A national mapping agency needs one Earth observation satellite a year to keep its maps and its crop and flood surveys current. Planners choose a target, turn the satellite to it and want the images down quickly. Each satellite also carries a furnished hyperspectral instrument (85 kg, six M8 screws) and three furnished wide-field cameras, which look the same way as the main telescope.

The integration hall has a clean room and cranes, but no vacuum chamber for a complete satellite. The electronics must therefore be testable in the hall under the conditions in which they will work. Loss of one computer or one drive board must not end the mission.

The launcher carries the satellite on eight separate feet, 45° apart on a 2,520 mm circle. Each foot has an M20 separation bolt and a 36 mm shear cone. Between the feet, 0.8 m of depth is free.

The maker is a spacecraft works with machining, sheet metal, welding, casting, moulding, composite and printing shops. It has specialist suppliers for optics, electronics, propulsion and mechanisms.

| Target or limit | Value |
|---|---|
| Yearly volume | 1 |
| Orbit height | 475 km |
| Width of the main image strip | at least 30 km |
| Ground detail | 1.2 m or finer |
| Turning rate, across and along the track | at least 1.5°/s |
| Electrical power in sunlight | at least 5 kW, 28 V bus |
| Data to ground | at least 250 Mbit/s |
| Total speed change from propellant | at least 350 m/s |
| Mass at launch | at most 7,000 kg |
| Folded size | within 3.4 m diameter, 9 m length |
| Launch load, whole craft | 4.3 g along with 1.8 g across |
| Launch load, outside items up to 15 kg | 15 g |
| Working life | 5 years |

The designer's answer:

**1. A telescope that sees a wide strip**

A 30 km strip from 475 km is a 3.6° field. A two-mirror telescope is lighter, but its secondary mirror blocks light and it needs corrector lenses over such a field. I choose a lens telescope of 4,000 mm focal length at f/8. Its 320 mm detector lines see 320/4,000 × 475 = 38 km.

An ordinary objective would stand about 4 m ahead of its image. The telephoto form needs 3.28 m from first lens to detectors. The price is 322 kg of glass.

Diffraction gives 1.22 × 550 nm × 475 km / 0.5 m = 0.64 m on the ground. For 1.2 m detail the detector pitch must be 10 µm or less, which must still go into its order.

**2. Gas around the electronics**

An open frame in vacuum needs a heat path fitted under every box, and could only be proved in a large chamber. I put the electronics in a hull that holds 1 bar, where fans and liquid coolers work in the hall as they do in orbit.

The shells are 5 mm 5052-H32. At the dome the hoop stress is 0.1 × 1,160/5 = 23 MPa. The 8 mm dome itself sees up to 62 MPa, or 74 MPa at the relief valve's 1.2 bar. Its welds can yield at 65 MPa, so before release the peak must be shown to lie clear of them, or the dome made thicker. The sixth lens doubles as the hull's window: 1.24 × 0.1 × 266²/44² = 4.5 MPa, taken as a flat disc.

The wide flanges are not faced. Each sealed one has an 8 mm O-ring beside a 6 mm shim, which sets 25% squeeze. The worst joint carries 0.1 × π × 1,068²/64 = 5.6 kN a bolt, and 8.6 kN at 1.2 bar and 1.8 g, so it gets steel thread inserts and 11 kN of preload.

**3. Lenses that stay in line**

Each lens lies in silicone in a 6061-T6 cell. Cells and spigoted spacers are drawn together by six M8 rods and hang from one faced flange, so the barrel carries no lens. About 470 kg hangs 1.0 m out. At 1.8 g that is 8.3 kN m, or 2 × 8.3/(6 × 0.325) = 8.5 kN in the worst rod, which yields at 22 kN.

At f/8 the image is sharp within only about 0.07 mm, so a seventh lens moves 4 mm each way and shifts the image 4.8 mm. Its carriage weighs about 27 kg and asks 265 N upright on the ground, against 400 N rated.

The detectors sit on a separate plate on three ground shims, so that the welded deck cannot bend it.

**4. Thirteen metres of wing inside the fairing**

Two wings carry 32 m² of cells and give 36 V × 85 A × 2 = 6.1 kW. A flat stack of six panels would be about 310 mm thick. Outside the boom, at 1,460 mm radius, it would reach 1,770 mm, beyond the 1,700 mm limit. Instead the panels fold round the hull, with their corners at about 1,507 mm.

Panels are 25 mm honeycomb between 0.5 mm skins, with solid ribs under the hinges. Springs open the folds and latches hold them. All hinges of a fold but one float 2 mm for heat.

**5. Wing joints made for weightlessness**

About 155 kg lies 2.8 m from the root, some 1,400 kg m². Reaching 2°/s in 3 s asks 16 N m of the 50 N m root actuator. Under gravity the open wing would ask about 4,200 N m, so ground trolleys must carry it. Joints sized for that moment would be dead weight in orbit.

A 3 kN burn on the empty craft puts about 240 N m on the root. Two stop screws, 49 mm from the hinge, share 4.9 kN, and a driven bolt blocks the way back.

The rotary drive uses a stepper and a 160:1 strain-wave gear, 250 N m rated. Turning the wing asks only a few newton metres. The same burn loads the two output bearings, 34 mm apart, with about 6.2 kN each, under a third of their static rating.

**6. Turning six tonnes quickly**

Taking 30,000 kg m² for the craft, 1.5°/s is 785 N m s. Reaction wheels that deliver this in a minute need 13 N m at 628 rad/s, or 8 kW, more than the wings give.

I use four control moment gyros. Each rotor has 0.446 kg m² and stores 280 N m s at 6,000 rpm. Tilting it at 30°/s gives 147 N m for little power. The rotors run in evacuated cases on isolators.

**7. From eight feet into a thin drum**

At 4.3 g each foot takes 6,355 × 42.2/8 = 34 kN. With the centre of mass taken 2.5 m forward, 1.8 g adds 56 kN. Two 12 mm longerons lead each foot's load into the drum. At their narrow end, with no help from the drum, they see 90,000/(2 × 12 × 62) = 60 MPa.

Four 200 l tanks hold 900 kg of propellant. Walls of 5 mm would see 1.6 × 365/(2 × 5) = 58 MPa, which is high for welded 5052: it can yield at 65 MPa. With people fuelling beside them, the walls are 8 mm, for 1.6 × 365/(2 × 8) = 37 MPa; that costs about 55 kg. Each tank is proof-tested with water at 24 bar, or 55 MPa.

**8. Heat, leads and lost boards**

Coolant runs behind the radiators. Leads and pipes pass the dome through 13 feed-throughs round a manhole. Wing power passes through the hollow drive shaft.

Each side has a working drive board and a cold standby on the other computer, with relays between them.

**Making**

- At one craft a year nothing earns a die or mould. Shells, tank halves and the dome are spun; rings, decks and brackets are cut from 5052 plate and welded.
- Radiators and screens are cut and rolled to radius.
- Optical cells, gyro cases and drive housings are machined. Of the welded parts, the barrel's flange and the manhole's frame are faced and grooved after welding.
- Bought: lenses, detectors, cells, motors, gears, bearings, engine, thrusters, valves, release devices and electronics.

**Assembly and service**

1. Weld the tube, face its flange, and hang the lens stack and focus unit.
2. Bolt on the payload section and grind the focal shims to a collimator's image.
3. Add the cone, gyros and rack; lower the instrument section, plug the leads through the manhole and leak-test.
4. Proof-test the tanks, fit out the drum on the bench and bolt it on.
5. Fit radiators, sensors, cover and antennas.
6. Hang the wings on trolleys, test, fold and tie them, bolt the booms to the hull and only then take the trolleys away; then fuel.
7. On the launcher, screw in the two arming plugs last, before the fairing closes.

The manhole gives access to the rack's plugs until the drum is on.

**Check**

- Yearly volume: not shown. No made piece needs a die or mould, but shop hours and the lenses' delivery time must be planned against one craft a year.
- Strip: met, 38 km from the 475 km orbit.
- Detail: in doubt. Diffraction allows 0.64 m, but the lenses' spots, 3 to 10 µm in rms radius, cover 0.7 to 2.4 m on the ground. The lenses must be refined or the colour band narrowed, and the detector pitch ordered; then it is to be tested.
- Turning: to be tested; the estimate is about 1.7°/s in the slower direction.
- Power: missed on the 28 V bus, met only as generated: about 6 kW through two 3 kW regulators with the wings facing the sun. The 28 V bus itself carries at most 120 A, or 3.4 kW; the rest charges the batteries. Before release the ring main and distribution units must be made to carry 5,000/28 = 179 A, and the coolers more than their 2 × 1 + 2 × 0.6 = 3.2 kW; the thicker leads and the added heat have to be worked out. So do larger radiators: at 20 °C the present 11 m² shed at most 11 × 0.42 = 4.6 kW.
- Data: open. The transmitters are rated at 300 Mbit/s, but the link budget, with their power, the leads' losses and the antennas' gain, has to be worked out.
- Speed change: met by calculation, 300 × 9.81 × ln(6,355/5,455) = 449 m/s, with 300 s assumed for the engine.
- Launch mass: to be weighed; the estimate is 6,355 kg. That is only 9% under the limit, before thicker leads, larger coolers and larger radiators.
- Folded size: met, about 3.02 m by 7.93 m.
- Launch feet: met; the eight fittings match, and the aft aerials need 0.63 m of the free depth.
- Launch loads: to be tested, for the whole craft and for outside items.
- Lost computer or board: met; each has a standby.
- Tests in the hall: met for the electronics inside the gas-filled hull. The sensors, drives and coolant pumps outside it work in vacuum and must be proved singly.
- Furnished instruments: met; the hyperspectral one has its six M8 threads, and it and the three cameras look along the telescope.
- Five years: to be tested. With a 3 l nitrogen bottle in reserve, the seals may lose 3 × 350/(5 × 365) = 0.58 bar l a day. The gyros' spin bearings make 16 thousand million turns, about their whole rated life under the 300 N spring alone, so they need a larger size or a softer spring.

A weak spot I accept is the heavy glass. The single motors on the wings, focus and cover stay open: a cover stuck shut or a focus lens stuck at its launch stop ends the main images, and a wing stuck folded costs up to half the power. Each needs a second way to move, or the buyer's consent, which isn't in yet. Each steered antenna leans only away from the telescope, so the two must share the sky.

One I don't accept: a wing that opens on the ground without trolleys can crush someone. Trolleys carry it until its boom is bolted to the hull. The release nuts and tie cutters stay dead until two arming plugs, one for each distribution unit, are screwed into their sockets on the launcher ring's aft face. Inside the drum they would have to go in before the wings are hung; here a hand reaches them between the feet, last before the fairing closes.

The model doesn't have the 5 kW bus yet: it still has the 120 A ring main and distribution units, the 3.2 kW coolers and the 11 m² of radiators.

design.py (build123d, millimetres) builds the pieces and their assembly, and ends with product, the parts list, where each made piece names the folder of its shop programs. Its other words: bodies: what moves as one, the first standing still; joins: how the copies of a body hold; joints: a tree, each at 0 in the pose drawn; stops: copies that meet at the end of a range; couples: gears, screws, belts and cables; springs: their two ends; cables: drawn only; order: each copy with the way it comes from, and how far; show: about six seconds of the product at work; stands: false if it is held, hung or bolted down; yearly: how many are made in a year; spec: the ratings, loads, sizes and flows of such a product; drives: what moves each axis; balances: it walks, flies, swims or balances. Part 1 of 6:

FILE: design.py
"""Hull frame: z runs from the telescope's aperture to the launcher ring, x along the wings; azimuths count from -y toward +x."""
from contextlib import contextmanager
from functools import cache
from math import acos, asin, atan, atan2, cos, degrees, hypot, radians, sin, sqrt, tan

from build123d import *


# ---- Attitude
LEAN, LIFT = 45, 874.2
SWEEP = {"left": 3.5, "right": 4.5}  # root folds, short of square
TURN = {"left": -98, "right": 60.5}  # wing drives

# ---- Shop standards
LEAD = -0.5  # as a corner's third number: a lead-in chamfer
EDGE_BREAK, SKIN_ROUND = 0.3, 0.2  # large plates and the panels' skins fit no tumbler: their rims are dressed on the bench, before the coat
PITCH = {3: 0.5, 4: 0.7, 5: 0.8, 6: 1, 8: 1.25, 12: 1.25, 16: 2, 20: 2.5, 24: 3}  # M12 is fine, for the inserts
CLEAR = {3: 3.4, 4: 4.5, 5: 5.5, 6: 6.6, 8: 9, 16: 17.5}
HEAD = {3: 5.5, 4: 7, 5: 8.5, 6: 10, 8: 13}
SLIP, BOND, SEAT, RACE_FIT = 0.1, 0.04, 0.01, 0.02  # on the diameter: a pilot's play, a bonded seat's, k5 and N7 bearing seats
PIN_PRESS, TRUNNION_PRESS, WHEEL_PRESS, GUIDE_PRESS = 0.035, 0.07, 0.06, 0.08  # ground shafts in reamed or ground bores
WELD_GAP, SLIDE = 0.1, 0.3  # a welded ring's gap, and the play of a sleeve on drawn tube
GLAND_CORD, GLAND_W, GLAND_DEPTH = 5, 6.5, 4  # O-ring in a face groove: 20% squeeze, 76% full
STUD_D, STUD_L = 16, 15  # antenna feeds, release nuts and the hull valve screw in with M16

SHELL, RING, KNUCKLE = 5, 12, 16  # skin and stringers are one thickness
FOOT_T, FOOT_THREAD, DECK_T = 20, 14, 20  # foot rings and their blind threads; gyro and rack decks
SHIM, CORD = 6, 8  # rings too wide to face and groove: a shim holds each O-ring at 25% squeeze, tight until the faces gape 1.2 mm
# Flanges: shim's underside, outer radius of the shell below, M8 bolts. From the last lens to the dome the hull holds 1 bar: 5.6 kN a bolt at most, 8.6 at the relief setting and 1.8 g
FLANGES = {"payload": (2170, 410, 24), "cone": (3838, 885, 48), "instrument": (4378, 1068, 64), "service": (5600, 1182, 90)}
INSERT_D, INSERT_L, FLANGE_SCREW_L, WASHER = 12, 12, 40, (16, 1.6)  # the instrument flange: 11 kN of preload on steel inserts, whose seats yield at 15 kN
SEALED = ("payload", "cone", "instrument")
BOLT_OUT, RIM_OUT, BASE_OUT = 14, 28, 12  # from the shell below
FOOT_BORE = {"payload": 375, "cone": 820, "instrument": 1020, "service": 1150}
NIBBLES = 64
PAYLOAD_WAIST = [(426, 2500), (800, 2950)]
RING_FRAMES = {"Payload frame low": ("payload", 3250, 110), "Payload frame high": ("payload", 3500, 110), "Instrument frame low": ("instrument", 4820, 80),
               "Instrument frame high": ("instrument", 5290, 110), "Service frame": ("service", 5884, 60), "Cone frame": ("cone", 3969, 100)}  # section, z, width
LIGHT_TUBE_R, LIGHT_TUBE_L = 260, 1370
AFT_Z, AFT_RING, AFT_R, AFT_BORE, DRUM_TOP_R = 6570, 15, 1360, 1120, 1310  # launcher ring
# Eight fittings take the launcher's M20 separation bolts and shear cones; two longerons lead each one's load into the drum, between ring and tank deck
RELEASE_R, RELEASES_AT, RELEASE_BLOCK, RELEASE_PROUD = 1260, [17 + 45 * k for k in range(8)], (50, 60, 120), 5
RELEASE_D, RELEASE_THREAD, RELEASE_RECESS, LONGERON_W, BEAD = 20, 45, (36, 6), (70, 135), 8  # a longeron's width at deck and ring; its corners clear the beads
AFT_UNITS_R, AFT_UNITS = 1240, {"Umbilical socket": (163, 208), "Separation switch": (141, 231), "Navigation antenna": (130, 220), "Magnetometer": (119, 253), "Arming socket": (135.5, 225.5)}  # azimuths
ARMING_SOCKET = 32, 20  # diameter and height; its plug screws in from outside, last of all
AFT_COVER_T, AFT_COVER_R, AFT_BOLT_R, AFT_BOLTS, NOZZLE_HOLE = 3, 1150, 1136, 12, 420
# Dished head, welded into the shell above a ring frame: 62 MPa at most under 1 bar. Its crown and knuckle run in conical steps
DOME_T, DOME_Z, DOME_RISE, DOME_BORE, DOME_SKIRT, DOME_BEND = 8, 5330, 445, 400, 45, 40
DOME_STEPS = [(440, 0), (620, 42), (820, 110), (1005, 190), (1080, 245), (1125, 315)]  # radius, and depth under the crown
TOP_RING_BORE, FEED_PLATE_R, FACED_T = 1100, 430, 19  # FACED_T: of 20 mm plate, faced after welding
MANHOLE_R, HATCH_SEAL_R, HATCH_BOLT_R, HATCH_BOLTS, HATCH_R, HULL_VALVE_R = 280, 289, 312, 16, 328, 200
HARNESS_D, LEAD_D, FEED_D, FEED_HOLE, FEED_BORE = 24, 8, 64, 30, 20  # cable ways
DOME_FEED_R, DOME_FEEDS, HEAD_FEED_Z, HEAD_FEEDS, IMAGER_FEED_Z = 365, (0, 45, 80, 100, 135, 160, 180, 200, 225, 260, 280, 315, 340), 2700, (150, 180, 210), 4100
GAS_WAY_D, GAS_RETURN_R, PURGE_AT = 110, 940, (-3, 2255)  # the decks' openings for gas and cables; the purge port's azimuth and z
PAYLOAD_WAY_R, TANK_WAYS_R, ROOT_WAY_D, ROOT_WAY_UP, DISH_WAY = 360, (330, 1130), 36, 140, (17, 5700)
COOLANT_OUT, COOLANT_IN, COOLANT_FEED, SCREEN_WAY = (75, 5720), (255, 6460), 340, (25, 555)  # azimuth and z
COOLANT_RUN = [(75, 5510), (30, 5510), (30, 4895), (75, 4895), (75, 4635), (157, 4635), (157, 5090), (140, 5090), (140, 5510), (105, 5510)]  # behind four radiators
DECK_RIBS_AT, GUSSET_NOSE, GUSSET_HEEL, STRUT_HEEL, STRUT_HEAD = [22.5 + 45 * k for k in range(8)], 60, 100, (826, 866), (380, 425)  # under payload and gyro decks
COLLAR_WAY_R, COLLAR_EXITS, SENSOR_WAY_Z = 380, (0, 50, 190, 280), 1100

# ---- Radiators and screens: outer radius, fields (azimuth from, to, z from, to), and the rails under them by azimuth
PLATE_T, RAIL_END = 6, 30
RAILS = {"Band rail long": (5660, 6400), "Band rail short": (6135, 6400), "Radiator rail high": (5150, 5490), "Radiator rail middle": (4920, 5440),
         "Radiator rail low": (4660, 5070), "Screen rail": (800, 1400)}  # from z to z
PLATES = {
    "Band left": (1360, [(-85.5, -18.1, 6100, 6525), (-44, -18.1, 5625, 6100)], {-30: "Band rail long", -77.5: "Band rail short"}),
    "Band right": (1360, [(-17.9, 85.5, 6100, 6525), (-17.9, 44, 5625, 6100)], {-10: "Band rail long", 35: "Band rail long", 77.5: "Band rail short"}),
    "Radiator upper": (1235, [(-53, -27.5, 5114, 5530)], dict.fromkeys((-47.5, -32.5), "Radiator rail high")),
    "Radiator lower": (1235, [(-53, -7, 4620, 5106), (-53, -18.5, 4490, 4620)], dict.fromkeys((-47.5, -12.5), "Radiator rail low")),
    "Radiator stepped": (1235, [(9, 53, 5325, 5530), (7, 53, 5165, 5325), (7, 51, 5115, 5165), (7, 53, 4875, 5115)], dict.fromkeys((12.5, 47.5), "Radiator rail middle")),
    "Radiator side": (1235, [(55, 125, 4600, 5480)], dict.fromkeys((65, 115), "Radiator rail middle")),
}
DOUBLER, DOUBLER_T = (-17, 18, 6415, 6520), 15
SCREEN_LOW, SCREEN_HIGH, SCREEN_GAP, SCREEN_CLOCK = (838, 2250), (955, 3735), 45, -4
SCREEN_R = 895  # rolled to one radius and tilted in place of a cone
SCREEN_RAILS = dict.fromkeys((-29, 29), "Screen rail")
SCREEN_STUDS, SCREEN_STUD = [(-6, z) for z in (270, 1415)], (30, 25, 16)  # on each side screen: diameter, height, hole
CONDUIT_D, CONDUIT_T, CONDUIT_TOP, CONDUIT_END = 40, 2, (355, -1150, 4930), (350, -915, 2880)
CONDUIT_BAND, CONDUIT_BANDS_AT = (48, 24), (125, 480, 1865)  # from the conduit's free end
SLEEVE_D, SLEEVE_L, SLEEVE_AT, STAY_FEET = 76, 70, (4470, 3940), ((4425, 4635), (3880, 4020))

# ---- Telescope tube
BARREL_R, BARREL_T, BARREL_FLANGE, STOP_BORE = 350, 6, FACED_T, 300
HEATER_T, HEATER_END, HEATER_WAY = 4, 20, (210, 1250)  # the barrel's heated lining, and its lead's azimuth and z
BARREL_VENT_D, BARREL_VENT_Z, BARREL_VENTS = 20, 700, (45, 135, 225, 315)  # into the collar, for the ascent with the cover shut
EARTH_LUG_AT, EARTH_LUG = (-26, 2040), (40, 36, 12)  # azimuth and z; height, width, hole
HOOP_T, HOOP_W, HEAD_HOOPS, NECK_HOOPS = 4, 14, (520, 460, 400, 360, 50), (1580, 1730, 2005, 2075)
COLLAR_R, COLLAR_Z, COLLAR_FOOT_R, COLLAR_TOP_R = 415, (600, 1400), 435, 475
RIB_T = 12
RIBS = {"Rib small": (435, (885, 935)), "Rib middle": (455, (1000, 1065, 1170)), "Rib large": (470, (1235, 1335))}
STRUT_D, STRUT_WALL, STRUT_Z, STRUT_R, STRUT_FOOT, STRUTS_AT = 50, 3, 2115, (BARREL_R + PLATE_T, 835), (80, 6), (45, 135, 225, 315)
STRUT_PAD, MOUNT_PAD = (-7, 7, -30, 30), (-13, 13, -5, 115)
CELL_D, CELL_T, LENS_D, LENS_EDGE, CELL_APERTURE, CELL_LEDGE = 670, 82, 560, 56, 520, 10
REGISTER_D, REGISTER, REGISTER_PLAY, SPACER_BORE, SPACER_D = 630, 5, 0.04, 610, 634  # each spigot is cut to the measured size of its register, and centres within 0.02 mm
BED, BED_LIP, RETAINER_D, RETAINER_T, LENS_SEAL_R = 6, 2, 618, 4, 266  # each lens lies in silicone, which 20 K strains by 1.5%
WINDOW_PILOT, WINDOW_SEAL_R, TIE_ROD_R, TIE_RODS, TIE_ROD_ENDS = (690, 15), 349, 325, 6, (12, 16)  # the rods' ends: proud of the first cell, and in the last
LINER_T, BAFFLE_T, BAFFLE_L = 5, 3, 580
SPACERS = {"Short spacer": 20, "Lens spacer": 115, "Long spacer": 450}
SPACER_VENTS = {"Short spacer": 5, "Lens spacer": 8, "Long spacer": 8}  # one between each two tie rods: under 5 mbar stays behind during the ascent
# Telephoto apochromat, 4000 mm at f/8: a 320 mm line sees 38 km from 475 km. Spots in orbit, rms radius: 3 to 10 um from 480 to 800 nm.
# Radii of front and back, glass, grams, the spacer behind
OBJECTIVE = {
    "First lens": (1810, -1760, "fluor crown N-FK51A", 65200, "Short spacer"),
    "Second lens": (-1610, 7140, "short flint N-KZFS4", 33400, "Lens spacer"),
    "Third lens": (850, 3290, "fluor crown N-FK51A", 62400, "Lens spacer"),
    "Fourth lens": (2790, 1345, "short flint N-KZFS4", 37300, "Long spacer"),
    "Fifth lens": (4570, -34000, "dense flint SF6", 75900, "Long spacer"),
    "Sixth lens": (-650, -825, "crown N-BK7", 31400, None),
}
FOCUS_RADII = (-680, -1200)  # the image moves 1.2 mm for each mm of this lens
# The detectors lie in the focus that holds with vacuum ahead of the window and the carriage at mid-travel: 4.9 mm, or 18 K, is left each way
IMAGE_Z, DETECTOR_H, DETECTOR_WINDOW = 3890.8, 15, (30, 5)  # each line is lapped to that height over its converter's foot, within 0.02 mm
FOCAL_PLATE, FOCAL_SEAT_R, FOCAL_SEATS_AT, FOCAL_SHIM, FOCAL_BOLT = (208, 305, 30), 280, (90, 210, 330), (70, 30), 22  # radii and thickness; its three seats
SEAT_DOWEL, CONVERTER_DOWEL, DOWEL_PLAY = (10, 30), (6, 20), 0.03
DOWEL_SLOT = 8  # one dowel places each converter; the other only squares it, in a slot along the detector line
FOCUS_PLATE_R, FOCUS_BOLT_R, FOCUS_BORE, GUIDE_R, GUIDE_D, GUIDE_L = 372, 363, 250, 280, 16, 210
GUIDES_AT, FOCUS_DRIVE_AT, FOCUS_RANGE, FOCUS_APERTURE, FOCUS_EDGE = (165, 285, 45), 180, 4, 410, 35
GUIDE_PLAY, BUSH_BOND, BUSH_SKIRT, STOP_COLLAR = 0.06, 0.2, 55, (48, 12)  # three preloaded ball bushes, bonded in while they sit on their rods
CARRIAGE_Z, CARRIAGE_R, CARRIAGE_T, FOCUS_LENS_D, BUSH_D, BUSH_L = 2322, 305, 25, 440, 24, 45
STEPPER_W, STEPPER_H, STEPPER_EARS = 56, 80, 38  # a NEMA 23 body on a two-bolt foot

# ---- Fittings of collar and head
SHELF_Z, SHELF_OUT, SHELF_HALF = 1135, 615, 185
TRACKERS = [(560, -120, 24), (-560, -120, -24), (545, 130, 168), (-560, 130, -140)]  # x, y, azimuth of the sight line
TRACKER_RISE, TRACKER_PIVOT, TRACKER_D, TRACKER_NOSE, TRACKER_BOLT_R = 24, 105, 125, 105, 30
HOOD_D, HOOD_L, HOOD_SPIGOT, WINDOW_D = 165, 185, 100, 130
PANE_T, PANE_BED, PANE_LEDGE, PANE_LIP, PANE_BOLT_R, HOOD_VENT = 8, 2, 5, 3, 74, (4, 60)  # the window lies in silicone, which 50 K strains by 4%; the vent's diameter and place
PAD_T, PAD_OUT, PAD_HALF, PAD_BOLT = 20, 465, 130, 110
SENSOR_Z, PAD_ROW, SENSOR_FOOT_H = 972, 57, 160  # each horizon sensor stands on two pads, between the ribs: 1.6 kN a screw at 15 g
DISH_AZ, DISH_PAD, DISH_SCREWS = 5, (-30, 30, 620, 875), [(a, 700) for a in (-21, 21)]  # the screws only hold the pad for welding: 8 N m
VENT_AT, VENT_D, VENT_HEAD = (18, 1120), 16, (50, 10)  # it lets the air out of the collar during the ascent
DISH_D, DISH_DEPTH, DISH_DROOP, DISH_POST, DISH_POST_Z, FEED_L = 310, 45, 40, (40, 135), 830, 85
CAMERA_SHELF_Z, CAMERA_X, CAMERA_FRONT = 413, (-260, 200), -600
CAMERAS_AT, CAMERA_Y, CAMERA_D, LENS_HOOD_D = (-150, 15, 125), -500, 96, 70
CAMERA_L, LONG_CAMERA_L, SHROUD, SHROUD_T = 250, 380, (100, 60, 60), 3  # the middle camera has the long lens; the shroud stands round the left one's plug
HOOD_T, HOOD_FOLD_Z, HOOD_CHIN = 2, 285, (-400, 65)
COVER_R, COVER_T, COVER_FLAT, COVER_Z, COVER_DISH, COVER_RISE = 350, 3, 130, -50, 18, 46
COVER_SEAT, COVER_TIE, TIE_LUG = (340, 5), (115, 90), (80, 20, 20)  # the seat's bore radius and thickness; the launch tie's azimuth and z, and its lug
COVER_HINGE, COVER_RANGE, ARM_T, ARM_H, COVER_SHAFT, COVER_BOLTS = (-450, 0), 150, 20, 20, 20, (-70, 70)
WEB_Z, WEB_OUT, WEB_BOLTS = (110, 310), 490, [(x, z) for x in (-395, -475) for z in (120, 195)]
MOUNT_T, MOUNT_W, MOUNT_H, MOUNT_OUT, MOUNT_TOP, MOUNT_TONGUE, GIMBAL_R = 6, 130, 110, 570, 450, 42, 515
GIMBALS = {"front antenna": (50, 80, 0), "rear antenna": (190, 195, 180)}  # azimuth, z, heading
AZIMUTH_RANGE = 90  # each way from straight out, so that every bearing is reached
SERVO_D, SERVO_L, SERVO_FLANGE, SERVO_BOLT, SERVO_SHAFT, SERVO_OUT = 64, 85, 76, 30, 12, 50
ELBOW, ELBOW_WINDOW, ELBOW_DROP, HORN_OUT, ANTENNA_RANGE = (60, 80, 150), 64, 100, 152, 70
# For launch a pin holds each axis parked, with 1 kN at 15 g. Servos and hubs are tightened with the pins in
LOCK_PLATE_T, LOCK_PLATE_RIM, PULLER, PULLER_PIN, PULLER_STROKE, PULLER_GAP, PULLER_PLAY = 10, 22, (28, 45), (10, 35), 16, 4, 0.2
LOCK_LUG, LOCK_LUG_Y = (40, 35, 70), 58
HORN_D, DISC_D, DISC_T, DISC_ABOVE, ROD_D = 60, 240, 3, 65, 36
ROD_DROP, ROD_KINK, LONG_HORN_L = 410, 65, 315
WAVE_D, WAVE_END, PROBE_Z, PROBE_D = 26, -15, -33, 4  # round X-band waveguide, its shut end and its probe, from the elevation axis

# ---- Hyperspectral imager and the wide end
IMAGER_Z, IMAGER_Y, IMAGER_BODY, IMAGER_SHELF_T = 3985, -1210, (310, 240, 190), 20
IMAGER_GUSSETS, IMAGER_GUSSET_FOOT, IMAGER_GUSSET_TIP = (-5, 5), 3880, 1075
IMAGER_FEET = [(way * x, y) for way in (-1, 1) for x, y in ((45, -1072), (130, -1072), (130, -1030))]
SIDE_HOOD = (150, 290, 45)  # diameter, length, height of the axis
THRUSTER_BOX, THRUSTER_R, THRUSTER_AZ, THRUSTER_EARS = (260, 150, 240), 1235, 3, 150
# Each cluster has one roll nozzle, and each opposite pair rolls one way: its side, and its cant inward and aft, which keeps the jet off the wings and the aerials
ROLL_JETS, ROLL_STALK, JET_DROP, AFT_CANT = {"Thruster cluster": (-1, -55, 0), "Side cluster": (1, 20, 35)}, (28, 35), 70, 45
RADOME_T, HELIX_D, HELIX_PLUG, RADOME_VENT = 2, 28, 15, (4, 28)  # the vents' diameter and radius
BULB_D, BULB_L, MAST_D, MAST_T, MAST_SEAT, HELIX_L = 110, 270, 32, 4, 40, 100
MAST_AT, MAST_L = (1020, -750), 290
CRANKED_AT, CRANK, CRANKED_L = (590, -1110), 100, 400
CONE_AT, CONE_D, CONE_H, CONE_STEM = (725, -1040), 260, 230, (40, 225)
CONE_RIBS, CONE_RIB_H, CONE_RIB_Z = 8, (6, 10), (15, 225)  # a rib's height and place at tip and rim
STUB_D, STUB_L, POST_WAY_Z = 20, 45, 70  # the cone's quarter-wave stub, and where the dish's cable enters its post

# ---- Wings
ROOT_X, ROOT_Z, ROOT_RANGE = 1425, 6350, 90
FORK_BACK, FORK_T, FORK_HALF, FORK_BASE_HALF, FORK_NOSE, RAIL_Y, RAIL_T, FORK_BOLTS = 95, 12, 100, 95, 62, 82, 20, (-75, 0, 75)
ROOT_STOP = (26, 26, 20)  # stop and lock bolt hold the knuckle both ways against 480 N m, twice what an engine burn puts on the wing
STOP_GAP, STOP_SCREW_L, LOCK_NOSE = 2, 35, (1.5, 5)  # the stop screws are set until the knuckle just clears the bolt, whose nose draws it home
LOCK_X, LOCK_D, LOCK_STROKE, LOCK_THREAD, LOCK_CASE, LOCK_RIM = 60, 16, 25, 24, (36, 70), 22
KNUCKLE_R, KNUCKLE_L, LUG_T, KNUCKLE_BOLT, CABLE_BORE = 45, 70, 18, 22, 26
PANEL_X, PANEL_W, PANEL_GAP, ROOF = 370, 690, 45, 13
PANELS = {"Middle": (0, 4800), "Second": (0, 4670), "Outer": (970, 4440)}
CORE_T, SKIN_T, PANEL_RIB = 25, 0.5, (40, 15)  # a honeycomb between two skins, with a solid rib under each hinge and latch
CELLS_T, CELL_BORDER, STRING_PITCH, STRING_GAP = 1.5, 28, 80, (4, 0.3)
BOOM_D, BOOM_T, BOOM_X, BOOM_BOLTS = 70, 8, (343, 5020), (365, 405)
TERMINALS_X, TERMINAL_SLOT = 1700, (80, 18)
HINGES_X, FOLD_RANGE, RIDGE_RANGE = (1850, 3850), 32, 80  # on their folded stops the twelve panels close round the hull; the ridge folds only for transport
ROOT_HINGE_X, ROOT_SNUBBER_ASIDE = 90, 47  # the long panels' third hinge; its snubber passes beside the band. Stowed, no panel rings under 12.8 Hz
SPAR, SPAR_OUT, SPAR_L = (40, 20, 2), 25, 620  # a box tube along each middle panel's root edge
LATCH_X, LATCH_D, LATCH_W, LATCH_ARM, BRACKET_W = 2525, 44, 92, 30, 40
# Stowed, each boom is bolted to two ring frames, the second panels lean on three snubbers each, and six cords tie the two wings' edges together
HOLD_DOWNS = {"high": "Instrument frame low", "low": "Payload frame low"}
RELEASE_PAD, RELEASE_NUT, CUP, CATCHER, CATCHER_BOLT, CATCHER_WAY = (25, 40, 70), (60, 50), (36, 22, 12), (44, 78), 30, 70
LEG_T, LEG_COLLAR, LEG_TIP, SNUBBER_D, SNUBBER_WALL, BUFFER_R = 20, 48, 80, 20, 2, 12
CUTTER_BODY, CUTTER_FOOT = (30, 70, 24), (20, 6)
HINGE_W, HINGE_LUG, FOOT_UNDER, FOOT_TOP, FOOT_L, HINGE_BOLT = 64, 14, 14, 24, 45, (8, 34)
PIN_D, MANDREL_D, CLIP_D, GROOVE_W, HINGE_PLAY, HINGE_FLOAT = 12, 19.5, 8, 1.05, 0.2, 2
LUG_TOP, LUG_DEPTH, LUG_REACH, RIDGE_REACH = 10, 18, 42, 18
WIRE_D, COIL_R, COIL_PITCH, COILS, LEG_L, PRELOAD = 3, 12.48, 3.2, 9, 22, 90
RIDGE, SADDLE_R = (70, -18), 41  # the ridge hinge from the boom's axis, along and square to the middle panel

# ---- Wing drive: stations along the boom from the root hinge
DRIVE_D, DRIVE_NECK, DRIVE_BORE, DRIVE_BOLT_R, DRIVE_BOLTS, PILOT = 140, 100, 110, 62.5, 8, 4
CAP_FLOOR, CAP_FLANGE, CAP_END, CAP_BORE, HOUSING_Z, NOSE_Z = 82, 125, 137, 80, (149, 285), 333
STATOR_Z, MOTOR_GAP_D, ROTOR_SEAT, WEB = (160, 195), 70, 40, (202, 216)
SPLINE_T, SPLINE_D, SPLINE_BOLT_R, CUP_END, CUP_BOLT_R, WING_RATIO = 16, 76, 46, 262, 22, 160
CUP_PILOT_D, CUP_PILOT, PILOT_PLAY, PRELOAD_SHORT, STATOR_WAY_D = 30, 3, 0.02, 0.02, 7
RESOLVER_Z, RESOLVER_GAP_D, SHOULDER_D, SPIGOT_END = (265, 280), 86, 68, 420
GUARD_D, GUARD_T, GUARD_L = 24, 1, 170  # its bore takes two 8.5 mm cores and the tie cutters' line
BEARINGS = {"6806": (30, 42, 7, 33.8), "6005": (25, 47, 12, 32), "6204": (20, 47, 14, 28.6), "7012": (60, 95, 18, 77)}

# ---- Pivot, shared by the root folds and the gyro gimbals
TRUNNION_D, TRUNNION_COLLAR, HEX, HEX_DEPTH = 25, (30, 8), 14, 16
CARTRIDGE_D, CARTRIDGE_T, CARTRIDGE_SPIGOT, CARTRIDGE_BORE, PIVOT_BOLT_R = 120, 10, 62, 40, 51
ACTUATOR_D, ACTUATOR_L, UNIT_FLANGE = 90, 128, 8
TRUNNION_NOSE, TRUNNION_RECESS, CARTRIDGE_NOSE = 3, 20.2, 6  # the noses reach past the bearing and hold its circlips; the recess takes the unit's shaft
SHAFT_GROOVE, BORE_GROOVE = (23.9, 1.3), (49.5, 1.85)  # diameter and width, for DIN 471 25 and DIN 472 47
SHAFT_CLIP, BORE_CLIP, CIRCLIP_GAP = (3, 1.2), (4.4, 1.75), 6  # breadth and thickness

# ---- Control moment gyros
GYRO_R, GYRO_SKEW, GYRO_H, CRADLE_T, CRADLE_W, CRADLE_EARS, CRADLE_BEND, CRADLE_TOP = 520, 35, 225, 20, 148, 420, 40, 70
CRADLE_BOLTS = [(u, v) for u in (-20, 240) for v in (-192, 192)]
SPOT_FACE, SEAT_PLAY, ISOLATOR = 1, 0.03, (40, 25)
CASE_R, CASE_BORE, CASE_HALF, LID_T, LID_BOLT_R, LID_BOSS = 175, 155, 65, 10, 165, (70, 88)
LID_PILOT, LID_CORD, LID_GLAND, LID_RELIEF, PINCH_OFF = 6, 3, (4, 2.4), (38, 4), (6, 20)
WHEEL_D, WHEEL_BORE, WHEEL_W, WHEEL_WEB, HUB_D = 290, 200, 100, 20, 32
BALANCE_R, BALANCE_HOLES = 125, 6
WAVE_SPRING = (41, 46.5, 3)  # bore, diameter and fitted length, behind the spin bearing that floats
SPIN_D, SPIN_GAP_D, SPIN_SEAT, SPIN_Z = 120, 80, 30, 36

# ---- Equipment: width, depth, height, kg
BOX_EAR, BOX_FOOT = 20, 8
BOXES = {
    "Video processor": (300, 260, 420, 48), "Mass memory": (300, 260, 400, 46), "Transmitter": (300, 260, 340, 38), "Heater controller": (300, 260, 280, 26),
    "Power regulator": (300, 260, 460, 58), "Distribution unit": (300, 260, 400, 42), "Computer": (300, 260, 320, 32), "Gyro driver": (300, 260, 340, 36),
    "Command receiver": (300, 260, 240, 22), "Rate gyro unit": (300, 260, 260, 28), "Battery": (460, 380, 420, 125), "Heat exchanger": (340, 280, 440, 45),
    "Coolant pump": (300, 260, 240, 30), "Focal converter": (420, 110, 360, 42), "Bay cooler": (280, 130, 350, 20), "Drive selector": (280, 130, 120, 5),
    "Telemetry transmitter": (280, 130, 180, 9), "Navigation receiver": (280, 110, 150, 5),
}
COOLER_R, NAVIGATION_R, INNER_RING_R, TRAYS_R = 385, 497, 560, (410, 260)  # the trays of a working board and of its standby
PAYLOAD_RING_R, RACK_RING_R, BATTERY_R, FOCAL_SLOT = 600, 790, 760, (340, 340)
PAYLOAD_BOXES = ["Video processor", "Mass memory", "Transmitter", "Video processor", "Heater controller", "Video processor", "Transmitter", "Mass memory"]
RACK_BOXES = ["Computer", "Gyro driver", "Command receiver", "Power regulator", "Distribution unit", "Rate gyro unit"] * 2
RACK_R, RACK_POST, RACK_POST_R, INNER_POST_PITCH, RACK_H, HATCH_D = 1000, 50, (400, 965), 90, 560, 360
MAGNET_L, ROD_FEET, MAGNET_D = 500, 200, 50
NITROGEN_D, NITROGEN_L = 120, 340
TRAY, TRAY_WALL, TRAY_FLOOR, TRAY_LID, TRAY_EAR, TRAY_CORNER = (220, 144, 32), 4, 3, 2, 16, 14
BOARD, BOARD_Z, BOARD_HOLES, PLUG_ROW = (180, 110, 2), 10, [(x, y) for x in (-84, 84) for y in (-49, 49)], 44
PLUGS = (-62, -31, 0, 31, 62)
TANK_DECK_Z, TANK_AT_R, TANK_R, TANK_T, GIRTH_R, GIRTH_BOLT_R, PORT_D = 6150, 700, 365, 8, 410, 395, 24  # four spheres of 200 l at 16 bar: 37 MPa
GIRTH_BORE, DIAPHRAGM_T, DIAPHRAGM_STEP, TANK_HEATER, FILL_WAY_D = 363, 1, 15, (375, 386, 1), 60
DECK_WEB_AT, DECK_WEB_HALF, DECK_WEB_H = 106, 1190, 150  # a grid under the tank deck carries the full tanks at launch
ENGINE_BOLT_R, ENGINE_HOLE, ENGINE_HEAD, ENGINE_L, NOZZLE_D = 160, 200, (90, 230), 760, 460
BOTTLE_D, BOTTLE_AT_R, BOTTLE_BOLT_R, PUMP_AT_R = 370, 890, 203, 890


# ======== Sketches and features

def sind(a):
    return sin(radians(a))


def cosd(a):
    return cos(radians(a))


def polar(r, azimuth):
    return r * sind(azimuth), -r * cosd(azimuth)


def circle_of(r, count, first=0):
    return [polar(r, first + 360 * k / count) for k in range(count)]


def rounded(points, closed=True):
    """Edges through corners (x, y), (x, y, radius) or (x, y, -chamfer)."""
    spots, runs = [Vector(p[0], p[1]) for p in points], []
    for k, (p, at) in enumerate(zip(points, spots)):
        if len(p) < 3 or not p[2]:
            runs.append((at, at, None))
            continue
        back, on = (spots[k - 1] - at).normalized(), (spots[(k + 1) % len(spots)] - at).normalized()
        half = acos(back.dot(on)) / 2
        cut = p[2] / tan(half) if p[2] > 0 else -p[2]
        a, b = at + back * cut, at + on * cut
        runs.append((a, b, Edge.make_three_point_arc(a, at + (back + on).normalized() * (p[2] / sin(half) - p[2]), b) if p[2] > 0 else Edge.make_line(a, b)))
    edges = []
    for k, (_, b, corner) in enumerate(runs):
        edges += [corner] if corner else []
        a = runs[(k + 1) % len(runs)][0]
        if (closed or k < len(runs) - 1) and (a - b).length > 1e-6:
            edges.append(Edge.make_line(b, a))
    return edges


def outline(points, plane=Plane.XZ):
    with BuildSketch(plane) as sketch:
        add(Face(Wire(rounded(points))))
    return sketch.sketch


def beside(line, t):
    """The open line moved t to its right."""
    spots = [Vector(p[0], p[1]) for p in line]
    ways = [(b - a).normalized() for a, b in zip(spots, spots[1:])]
    moved = []
    for p, at, u, v in zip(line, spots, [ways[0], *ways], [*ways, ways[-1]]):
        q = at + Vector(u.Y + v.Y, -u.X - v.X) * (t / (1 + u.dot(v)))
        moved.append((q.X, q.Y, p[2] + (t if u.cross(v).Z > 0 else -t)) if len(p) > 2 else (q.X, q.Y))
    return moved


def wall(line, t, plane=Plane.XZ):
    """The section of a spun or bent sheet that lies to the right of the line."""
    return outline([*line, *beside(line, t)[::-1]], plane)


def turning(z0, outside, inside=()):
    """The half section of a turned piece from z0: steps (diameter, up to z) outside and in the bore, every proud edge chamfered."""
    def stairs(steps):
        starts = [z0, *(z for _, z in steps)]
        return [p for (d, z), start in zip(steps, starts) for p in ((d / 2, start), (d / 2, z))]
    points = stairs(outside) + stairs(inside or [(0, outside[-1][1])])[::-1]
    corners = []
    for a, p, b in zip([points[-1], *points], points, [*points[1:], points[0]]):
        u, v = Vector(*p) - Vector(*a), Vector(*b) - Vector(*p)
        corners.append((*p, LEAD) if p[0] and u.cross(v).Z > 0 and min(u.length, v.length) >= 1.4 else p)
    return outline(corners)


def annulus(r_in, r_out, z=0):
    with BuildSketch(Plane.XY.offset(z)) as sketch:
        Circle(r_out)
        if r_in:
            Circle(r_in, mode=Mode.SUBTRACT)
    return sketch.sketch


def rod(d, at, along, length, mode=Mode.ADD):
    with Locations(Plane(at, z_dir=along)):
        Cylinder(d / 2, length, align=(Align.CENTER, Align.CENTER, Align.MIN), mode=mode)


def block(x, y, z, mode=Mode.ADD):
    with Locations((x[0], y[0], z[0])):
        Box(x[1] - x[0], y[1] - y[0], z[1] - z[0], align=Align.MIN, mode=mode)


def holes(d, spots, along, depth):
    with Locations(*[Plane(at, z_dir=along) for at in spots]):
        Cylinder(d / 2, depth, align=(Align.CENTER, Align.CENTER, Align.MIN), mode=Mode.SUBTRACT)


def tapped(m, spots, along, depth, spare=3):
    """Blind threads, drilled some pitches deeper."""
    core, end = (m - PITCH[m]) / 2, depth + spare * PITCH[m]
    drill = Solid.revolve(Face(Wire(rounded([(0, 0), (m / 2, 0), (m / 2, depth), (core, depth), (core, end), (0, end + core / tan(radians(59)))]))), 360, Axis.Y)
    with Locations(*[Plane(at, z_dir=along) for at in spots]):
        add(drill.rotate(Axis.X, 90), mode=Mode.SUBTRACT)


def gland(r, z):
    """The groove of an O-ring in a face that looks up."""
    extrude(annulus(r, r + GLAND_W, z), -GLAND_DEPTH, mode=CUT)


def rims(plate, panels=1):
    """The cut edges on both broad sides of a plate; panels counts its flats and bends."""
    edges = [edge for face in plate.faces().sort_by(SortBy.AREA)[-2 * panels:] for edge in face.edges()]
    return [edge for edge in edges if edges.count(edge) == 1]


def opening_rims(plate):
    """Of the largest opening in a plate or a tube's wall."""
    return [edge for face in plate.faces().sort_by(SortBy.AREA)[-2:] for edge in face.inner_wires().sort_by(SortBy.LENGTH)[-1].edges()]


def outer_rims(disc):
    """Of a ring whose bore is welded or holds a seal, and so stays square."""
    return disc.edges().filter_by(GeomType.CIRCLE).sort_by(SortBy.RADIUS)[-2:]


def level(spots, z):
    return [(x, y, z) for x, y in spots]


def four(x, y):
    return [(x, y), (-x, y), (-x, -y), (x, -y)]


UP, DOWN, OUT, IN, FRONT, BACK = (0, 0, 1), (0, 0, -1), (1, 0, 0), (-1, 0, 0), (0, -1, 0), (0, 1, 0)
CUT = Mode.SUBTRACT


def ring(r_in, r_out, t):
    with BuildPart() as part:
        extrude(annulus(r_in, r_out), t)
    return part.part


def spun(line, t):
    with BuildPart() as part:
        revolve(wall(line, t), Axis.Z)
    return part.part


def flat(corners, t):
    """A plate cut to an outline, its middle in XY."""
    with BuildPart() as part:
        extrude(outline(corners, Plane.XY), t / 2, both=True)
    return part.part


# ======== Standard parts

@cache
def cap_screw(m, length):
    with BuildPart() as part:
        tip = min(0.12 * m, 0.6)
        revolve(outline([(0, -length), (m / 2, -length, -tip), (m / 2, 0), (HEAD[m] / 2, 0), (HEAD[m] / 2, m), (0, m)]), Axis.Z)
        with BuildSketch(Plane.XY.offset(m)):
            RegularPolygon({3: 2.5, 4: 3, 5: 4, 6: 5, 8: 6}[m] / 2, 6, major_radius=False)
        extrude(amount=-0.55 * m, mode=CUT)
    return part.part


def make_flange_screw():
    """Its washer is captive."""
    d, t = WASHER
    with BuildPart() as part:
        add(Pos(0, 0, t) * cap_screw(8, FLANGE_SCREW_L))
        extrude(annulus(0, d / 2), t)
    return part.part


def make_thread_insert():
    return ring(4, INSERT_D / 2, INSERT_L)


def grub_screw(m, length):
    with BuildPart() as part:
        revolve(outline([(0, -length), (m / 2, -length, -0.6), (m / 2, 0), (0, 0)]), Axis.Z)
        with BuildSketch():
            RegularPolygon(m / 4, 6, major_radius=False)
        extrude(amount=-3.5, mode=CUT)
    return part.part


def make_set_screw():
    return grub_screw(6, 16)


def make_stop_screw():
    return grub_screw(8, STOP_SCREW_L)


def dowel(d, length):
    with BuildPart() as part:
        revolve(outline([(0, 0), (d / 2, 0, -0.6), (d / 2, length, -0.6), (0, length)]), Axis.Z)
    return part.part


def make_nut():
    with BuildPart() as part:
        with BuildSketch():
            RegularPolygon(6.5, 6, major_radius=False)
            Circle(4, mode=CUT)
        extrude(amount=6.8)
    return part.part


def studded(corners):
    """A turned unit that stands on its own stud."""
    with BuildPart() as part:
        revolve(outline([(0, -STUD_L), (STUD_D / 2, -STUD_L, -1), (STUD_D / 2, 0), *corners]), Axis.Z)
    return part.part


def make_wave_spring():  # its waves are drawn as a ring
    bore, d, length = WAVE_SPRING
    return ring(bore / 2, d / 2, length)


@cache
def make_clip():
    with BuildPart() as part:
        with BuildSketch():
            Circle(8)
            Circle(CLIP_D / 2, mode=CUT)
            Rectangle(8, 0.82 * CLIP_D, align=(Align.MIN, Align.CENTER), mode=CUT)
        extrude(amount=1)
    return part.part


def circlip(r_in, r_out, t):  # its lugs are left off
    with BuildPart() as part:
        extrude(annulus(r_in, r_out), t)
        block((0, r_out), (-CIRCLIP_GAP / 2, CIRCLIP_GAP / 2), (0, t), CUT)
    return part.part


def make_shaft_circlip():
    r, (breadth, t) = SHAFT_GROOVE[0] / 2, SHAFT_CLIP
    return circlip(r, r + breadth, t)


def make_bore_circlip():
    r, (breadth, t) = BORE_GROOVE[0] / 2, BORE_CLIP
    return circlip(r - breadth, r, t)


@cache
def bearing_ring(size, inner):
    bore, outside, width, land = BEARINGS[size]
    return ring(bore / 2, land / 2, width) if inner else ring(land / 2 + 0.05, outside / 2, width)


# ======== Hull: four spun shells, each welded between a tapped foot ring and a deck.
# The outer weld fills each shell's knuckle, so that the wall pulls straight on the ring and its bolts; a second seam seals the lip's edge

SECTIONS = list(FLANGES)
GRIPS = {"payload": (BARREL_FLANGE, 35), "cone": (RING, 30), "instrument": (DECK_T, FLANGE_SCREW_L), "service": (RING, 30)}  # the plate under each flange, and the bolts' length


def foot_z(name):
    return FLANGES[name][0] + SHIM


def rim_r(name):
    return FLANGES[name][1] + RIM_OUT


def bolt_spots(name):
    _, r, count = FLANGES[name]
    return circle_of(r + BOLT_OUT, count, 180 / count)


def flank(name):
    """The outside of a section's shell, foot to top, as (radius, z)."""
    above = SECTIONS[SECTIONS.index(name) + 1:]
    top = (FLANGES[above[0]][1], FLANGES[above[0]][0] - GRIPS[above[0]][0]) if above else (DRUM_TOP_R, AFT_Z)
    return [(FLANGES[name][1] + BASE_OUT, foot_z(name) + FOOT_T), *(PAYLOAD_WAIST if name == "payload" else []), top]


def hull_r(name, z):
    (r0, z0), (r1, z1) = flank(name)[-2:]
    return r0 + (r1 - r0) * (z - z0) / (z1 - z0)


def hull_slope(name):
    return hull_r(name, 1) - hull_r(name, 0)


def mandrel(name):
    """The inside of a shell, from its foot; its rim just meets the deck above."""
    (r0, z0), *waist, (r1, z1) = flank(name)
    drop = SHELL * sin(atan(hull_slope(name)))
    line = [(FOOT_BORE[name] - SHELL, 0), (r0, 0, KNUCKLE), *((r, z - z0, 10 * KNUCKLE) for r, z in waist), (hull_r(name, z1 - drop), z1 - drop - z0)]
    return beside(line, -SHELL)


def foot_ring(name):
    with BuildPart() as part:
        extrude(annulus(FOOT_BORE[name], rim_r(name)), FOOT_T)
        chamfer(outer_rims(part), EDGE_BREAK)
        m, spare = (INSERT_D, 1.6) if name == "instrument" else (8, 2)
        tapped(m, level(bolt_spots(name), 0), UP, FOOT_THREAD, spare)
    return part.part


def shim(name):
    with BuildPart() as part:
        extrude(annulus(FLANGES[name][1], rim_r(name)), SHIM)
        chamfer(outer_rims(part), EDGE_BREAK)
        holes(CLEAR[8] + 1, level(bolt_spots(name), 0), UP, SHIM)
    return part.part


O_RINGS = {f"{name.capitalize()} seal": (2 * (FLANGES[name][1] - CORD), CORD) for name in SEALED} | {  # bore and cord
    "Window seal": (2 * WINDOW_SEAL_R, GLAND_CORD), "Lens seal": (2 * LENS_SEAL_R, GLAND_CORD), "Gyro seal": (2 * CASE_BORE, LID_CORD),
    "Hatch seal": (round(2 * (HATCH_SEAL_R + GLAND_W - GLAND_CORD)), GLAND_CORD)}  # each lies on the wall that the gas presses it to


def o_ring(name):
    """Its cord is drawn with twelve flats"""
    bore, cord = O_RINGS[name]
    with BuildPart() as part:
        with BuildSketch(Plane.XZ):
            with Locations(((bore + cord) / 2, 0)):
                RegularPolygon(cord / 2, 12, major_radius=False, rotation=15)
        revolve(axis=Axis.Z)
    return part.part


def make_payload_foot():
    return foot_ring("payload")


def make_cone_foot():
    return foot_ring("cone")


def make_instrument_foot():
    return foot_ring("instrument")


def make_service_foot():
    return foot_ring("service")


def make_payload_shim():
    return shim("payload")


def make_cone_shim():
    return shim("cone")


def make_instrument_shim():
    return shim("instrument")


def make_service_shim():
    return shim("service")


def on_shell(name, azimuth, z):
    """A place on a shell's outside, its z square to the wall."""
    (r0, z0), (r1, z1) = next(pair for pair in zip(flank(name), flank(name)[1:]) if z < pair[1][1])
    slope = (r1 - r0) / (z1 - z0)
    return stand(azimuth, r0 + slope * (z - z0), z) * Rot(90 + degrees(atan(slope)), 0, 0)


def hull_shell(name, ways=()):
    with BuildPart() as part:
        revolve(wall(mandrel(name), SHELL), Axis.Z)
        with BuildSketch():
            RegularPolygon(FOOT_BORE[name], NIBBLES)  # the bottom is cut out in straight bites
        extrude(amount=SHELL, mode=CUT)
        for d, azimuth, z in ways:
            with Locations(Pos(0, 0, -foot_z(name) - FOOT_T) * on_shell(name, azimuth, z)):
                Cylinder(d / 2, 3 * SHELL, mode=CUT)
    return part.part


FEED_WAYS = {"payload": [(FEED_HOLE, a, HEAD_FEED_Z) for a in HEAD_FEEDS], "cone": [(FEED_HOLE, 0, IMAGER_FEED_Z)]}
GROMMETS = [DISH_WAY, *((a, ROOT_Z + up) for a in (90, 270) for up in (0, ROOT_WAY_UP)), *((a + turn, z) for a, z in (COOLANT_OUT, COOLANT_IN) for turn in (0, 180))]


def make_payload_shell():
    return hull_shell("payload", [*FEED_WAYS["payload"], (FEED_HOLE, *PURGE_AT)])


def make_cone_shell():
    return hull_shell("cone", FEED_WAYS["cone"])


def make_instrument_shell():
    return hull_shell("instrument")


def make_service_shell():
    return hull_shell("service", [(ROOT_WAY_D, *way) for way in GROMMETS])


def make_grommet():
    with BuildPart() as part:
        revolve(turning(-SHELL - 3, [(ROOT_WAY_D + 5, -SHELL), (ROOT_WAY_D, 0), (ROOT_WAY_D + 5, 3)], [(ROOT_WAY_D - 5, 3)]), Axis.Z)
    return part.part


def make_purge_port():
    with BuildPart() as part:
        revolve(turning(-12, [(FEED_HOLE - BOND, 0), (FEED_HOLE + 12, 4), (FEED_HOLE, 14)]), Axis.Z)
    return part.part


def stand(azimuth, r, z=0):
    """A place on a deck, its -y looking outward."""
    return Rot(0, 0, azimuth) * Pos(0, -r, z)


def spots_at(place, spots):
    return [tuple((place * Pos(x, y)).position) for x, y in spots]


def box_bolts(name):
    w, d, *_ = BOXES[name]
    return four(w / 2 + BOX_EAR / 2, d / 2 - BOX_EAR)


PAYLOAD_UNITS = [(name, stand(45 * k, PAYLOAD_RING_R)) for k, name in enumerate(PAYLOAD_BOXES)] + [("Bay cooler", stand(a, COOLER_R)) for a in (90, 270)]
FOCAL_UNITS = [("Focal converter", Pos(0, y)) for y in (-115, 0, 115)]
GYRO_UNITS = [("Battery", stand(90 * k, BATTERY_R)) for k in range(4)] + [("Navigation receiver", stand(a, NAVIGATION_R)) for a in (90, 270)]
RACK_UNITS = [(name, stand(30 * k, RACK_RING_R)) for k, name in enumerate(RACK_BOXES)] + [("Heat exchanger", stand(a, 440)) for a in (45, 225)]
RACK_UNITS += [(name, stand(90 * k, INNER_RING_R)) for k, name in enumerate(["Drive selector", "Telemetry transmitter"] * 2)]
TANK_UNITS = [("Coolant pump", stand(a, PUMP_AT_R)) for a in (90, 270)]
GYROS = [Rot(0, 0, 45 + 90 * k) * Pos(GYRO_R, 0) for k in range(4)]
TRAYS = [stand(a, r) for a in (315, 135) for r in TRAYS_R]
RODS = [stand(135, 540), stand(225, 215)]
RACK_POSTS = [stand(a, RACK_POST_R[1]) for a in DECK_RIBS_AT] + [stand(a, RACK_POST_R[0]) for a in range(0, 360, INNER_POST_PITCH)]
NITROGEN = stand(315, 550)
TRAY_BOLTS = four(TRAY[0] / 2 + TRAY_EAR / 2, TRAY[1] / 2 - 30)
ROD_BOLTS = [(-ROD_FEET, 0), (ROD_FEET, 0)]
POST_BOLTS = [(-12, 0), (12, 0)]
TANKS = circle_of(TANK_AT_R, 4, 45)
BOTTLES = circle_of(BOTTLE_AT_R, 2)
FOCAL_SEATS, FOCAL_BOLTS = [stand(a, FOCAL_SEAT_R) for a in FOCAL_SEATS_AT], [(-FOCAL_BOLT, 0), (FOCAL_BOLT, 0)]
FOCAL_SPOTS = [at for place in FOCAL_SEATS for at in spots_at(place, FOCAL_BOLTS)]
CONVERTER_DOWELS = [(x, 0) for x, _ in box_bolts("Focal converter")[:2]]
FOCAL_TOP = IMAGE_Z - DETECTOR_H
FOCAL_SHIM_T = round(FOCAL_TOP - FOCAL_PLATE[2] - FLANGES["cone"][0], 2)


def unit_spots(units):
    return [at for name, place in units for at in spots_at(place, box_bolts(name))]


def make_payload_deck():
    with BuildPart() as part:
        with BuildSketch():
            Circle(rim_r("cone"))
            RectangleRounded(*FOCAL_SLOT, 20, mode=CUT)
            with Locations(*circle_of(PAYLOAD_WAY_R, 2)):
                Circle(GAS_WAY_D / 2, mode=CUT)
        extrude(amount=RING)
        chamfer(outer_rims(part), EDGE_BREAK)
        holes(CLEAR[8], level(bolt_spots("cone"), 0), UP, RING)
        holes(8, unit_spots(PAYLOAD_UNITS) + FOCAL_SPOTS, UP, RING)
        holes(SEAT_DOWEL[0], [place.position for place in FOCAL_SEATS], UP, RING)
    return part.part


def make_focal_plate():
    """Faced on both sides and never welded. It stands on three shims, so that the deck can't bend it."""
    bore, rim, t = FOCAL_PLATE
    with BuildPart() as part:
        extrude(annulus(bore, rim), t)
        holes(CLEAR[8], FOCAL_SPOTS, UP, t)
        holes(SEAT_DOWEL[0] + DOWEL_PLAY, [place.position for place in FOCAL_SEATS], UP, t)
        holes(CONVERTER_DOWEL[0], [at for _, place in FOCAL_UNITS for at in spots_at(place, CONVERTER_DOWELS)], UP, t)
        tapped(8, [(x, y, t) for x, y, _ in unit_spots(FOCAL_UNITS)], DOWN, 16)
    return part.part


def make_focal_shim():
    """Each is ground at fitting, to the image that a collimator throws: 0.02 mm sets the tilt within 0.05 mrad."""
    with BuildPart() as part:
        Box(*FOCAL_SHIM, FOCAL_SHIM_T, align=(Align.CENTER, Align.CENTER, Align.MIN))
        holes(CLEAR[8], level(FOCAL_BOLTS, 0), UP, FOCAL_SHIM_T)
        holes(SEAT_DOWEL[0] + 0.5, [(0, 0, 0)], UP, FOCAL_SHIM_T)
    return part.part


def make_gyro_deck():
    with BuildPart() as part:
        extrude(annulus(HATCH_D / 2, rim_r("instrument")), DECK_T)
        chamfer(rims(part), EDGE_BREAK)
        holes(GAS_WAY_D, level(circle_of(GAS_RETURN_R, 4, 45), 0), UP, DECK_T)
        holes(CLEAR[8], level(bolt_spots("instrument"), 0), UP, DECK_T)
        holes(8, unit_spots(GYRO_UNITS) + [at for place in GYROS for at in spots_at(place, CRADLE_BOLTS)], UP, DECK_T)
    return part.part


def make_deck_gusset():
    """Under the payload deck, standing on the ring frame below it."""
    top, heel, nose = FLANGES["cone"][0] - RING, RING_FRAMES["Payload frame high"][1] + RING, LIGHT_TUBE_R + 10
    return flat([(nose, top), (nose, top - GUSSET_NOSE), (inner_r("payload", heel) - GUSSET_HEEL, heel), (inner_r("payload", heel), heel), (inner_r("payload", top), top)], RING)

def make_deck_strut():
    """From the cone's foot to the gyro deck, between two payload units."""
    heel, head = flank("cone")[0][1] + SHELL, flank("cone")[-1][1]
    return flat([*((r, heel) for r in STRUT_HEEL), *((r, head) for r in STRUT_HEAD[::-1])], DECK_T)


def make_top_ring():
    with BuildPart() as part:
        extrude(annulus(TOP_RING_BORE, rim_r("service")), RING)
        chamfer(rims(part), EDGE_BREAK)
        holes(CLEAR[8], level(bolt_spots("service"), 0), UP, RING)
    return part.part


def inner_r(name, z):
    """Of a plate that is welded into a shell."""
    return hull_r(name, z) - SHELL * hypot(1, hull_slope(name)) - WELD_GAP


DOME_R = inner_r("instrument", DOME_Z) - DOME_T
DOME = [(DOME_BORE - DOME_T, 0), *((r, z, DOME_BEND) for r, z in (*DOME_STEPS, (DOME_R, DOME_RISE - DOME_SKIRT))), (DOME_R, DOME_RISE)]
HATCH_SPOTS = circle_of(HATCH_BOLT_R, HATCH_BOLTS)


def make_dome():
    with BuildPart() as part:
        revolve(wall(DOME, DOME_T), Axis.Z)
        with BuildSketch():
            RegularPolygon(DOME_BORE, NIBBLES)  # cut out in straight bites
        extrude(amount=-DOME_T, mode=CUT)
    return part.part


def make_feed_plate():
    """It frames the manhole, through which the rack's leads and pipes are plugged to the feed-throughs."""
    with BuildPart() as part:
        extrude(annulus(MANHOLE_R, FEED_PLATE_R), FACED_T)
        gland(HATCH_SEAL_R, FACED_T)
        tapped(6, level(HATCH_SPOTS, FACED_T), DOWN, 12)
        holes(FEED_HOLE, [(*polar(DOME_FEED_R, a), 0) for a in DOME_FEEDS], UP, FACED_T)
    return part.part


def make_hatch():
    with BuildPart() as part:
        extrude(annulus(0, HATCH_R), DECK_T)
        holes(CLEAR[6], level(HATCH_SPOTS, 0), UP, DECK_T)
        holes(STUD_D, [(*polar(HULL_VALVE_R, 0), 0)], UP, DECK_T)
    return part.part


def make_hull_valve():
    return studded([(16, 0), (16, 22, -1), (8, 22), (8, 35, -1), (0, 35)])


def make_feed_through():  # leads and pipes end at a plug or a self-sealing coupling on each side; they are drawn through an open bore
    with BuildPart() as part:
        revolve(turning(-12, [(FEED_HOLE - BOND, 0), (FEED_D, 6), (FEED_HOLE, 18)], [(FEED_BORE, 18)]), Axis.Z)
    return part.part


def ring_frame(name):
    section, z, width = RING_FRAMES[name]
    return ring(round(inner_r(section, z)) - width, inner_r(section, z), RING)


def make_payload_frame_low():
    return ring_frame("Payload frame low")


def make_payload_frame_high():
    return ring_frame("Payload frame high")


def make_instrument_frame_low():
    return ring_frame("Instrument frame low")


def make_instrument_frame_high():
    return ring_frame("Instrument frame high")


def make_service_frame():
    return ring_frame("Service frame")


def make_cone_frame():
    return ring_frame("Cone frame")


def make_tank_deck():
    with BuildPart() as part:
        with BuildSketch():
            Circle(inner_r("service", TANK_DECK_Z))
            Circle(ENGINE_HOLE / 2, mode=CUT)
            with Locations(*TANKS):
                Circle(TANK_R + TANK_T + 5, mode=CUT)
            with Locations(*[at for r in TANK_WAYS_R for at in circle_of(r, 4)]):
                Circle(45, mode=CUT)
        extrude(amount=RING)
        girths = [at for x, y in TANKS for at in spots_at(Pos(x, y), circle_of(GIRTH_BOLT_R, 4, 22.5))]
        bottles = [at for x, y in BOTTLES for at in spots_at(Pos(x, y), circle_of(BOTTLE_BOLT_R, 4, 45))]
        holes(8, girths + bottles + unit_spots(TANK_UNITS) + level(circle_of(ENGINE_BOLT_R, 4, 45), 0), UP, RING)
    return part.part


def deck_web(edge):
    """Halved with the webs that cross it, by slots from its top (0) or bottom edge."""
    with BuildPart() as part:
        add(flat([(-DECK_WEB_HALF, 0), (-DECK_WEB_HALF, -40), (300 - DECK_WEB_HALF, -DECK_WEB_H), (DECK_WEB_HALF - 300, -DECK_WEB_H), (DECK_WEB_HALF, -40), (DECK_WEB_HALF, 0)], RING))
        with Locations((-DECK_WEB_AT, edge), (DECK_WEB_AT, edge)):
            Box(RING + 1, DECK_WEB_H + 1, RING, mode=CUT)
    return part.part


def make_upper_deck_web():
    return deck_web(-DECK_WEB_H)


def make_lower_deck_web():
    return deck_web(0)


THRUSTERS = [stand(THRUSTER_AZ + 90 * k, THRUSTER_R) for k in range(4)]
THRUSTER_BOLTS = [(-THRUSTER_EARS, 0), (THRUSTER_EARS, 0)]


def make_launcher_ring():
    with BuildPart() as part:
        extrude(annulus(AFT_BORE, AFT_R), AFT_RING)
        chamfer(rims(part), EDGE_BREAK)
        with Locations(*[stand(a, RELEASE_R) for a in RELEASES_AT]):
            Box(RELEASE_BLOCK[0] + SLIDE, RELEASE_BLOCK[1] + SLIDE, 2 * AFT_RING, mode=CUT)
        holes(STUD_D, [(*polar(AFT_UNITS_R, a), 0) for azimuths in AFT_UNITS.values() for a in azimuths], UP, AFT_RING)
        holes(8, level(circle_of(AFT_BOLT_R, AFT_BOLTS, 15), 0) + [at for place in THRUSTERS for at in spots_at(place, THRUSTER_BOLTS)], UP, AFT_RING)
        holes(HARNESS_D, [tuple(place.position) for place in THRUSTERS], UP, AFT_RING)
        holes(LEAD_D, level((MAST_AT, CRANKED_AT, CONE_AT), 0), UP, AFT_RING)
    return part.part


def make_release_fitting():
    """The eight are welded in while their faces and recesses sit on a faced jig ring."""
    d, deep = RELEASE_RECESS
    with BuildPart() as part:
        Box(*RELEASE_BLOCK, align=(Align.CENTER, Align.CENTER, Align.MAX))
        holes(d, [(0, 0, 0)], DOWN, deep)
        tapped(RELEASE_D, [(0, 0, -deep)], DOWN, RELEASE_THREAD)
    return part.part


LONGERON_Y = (RELEASE_BLOCK[0] + SLIDE + RING) / 2
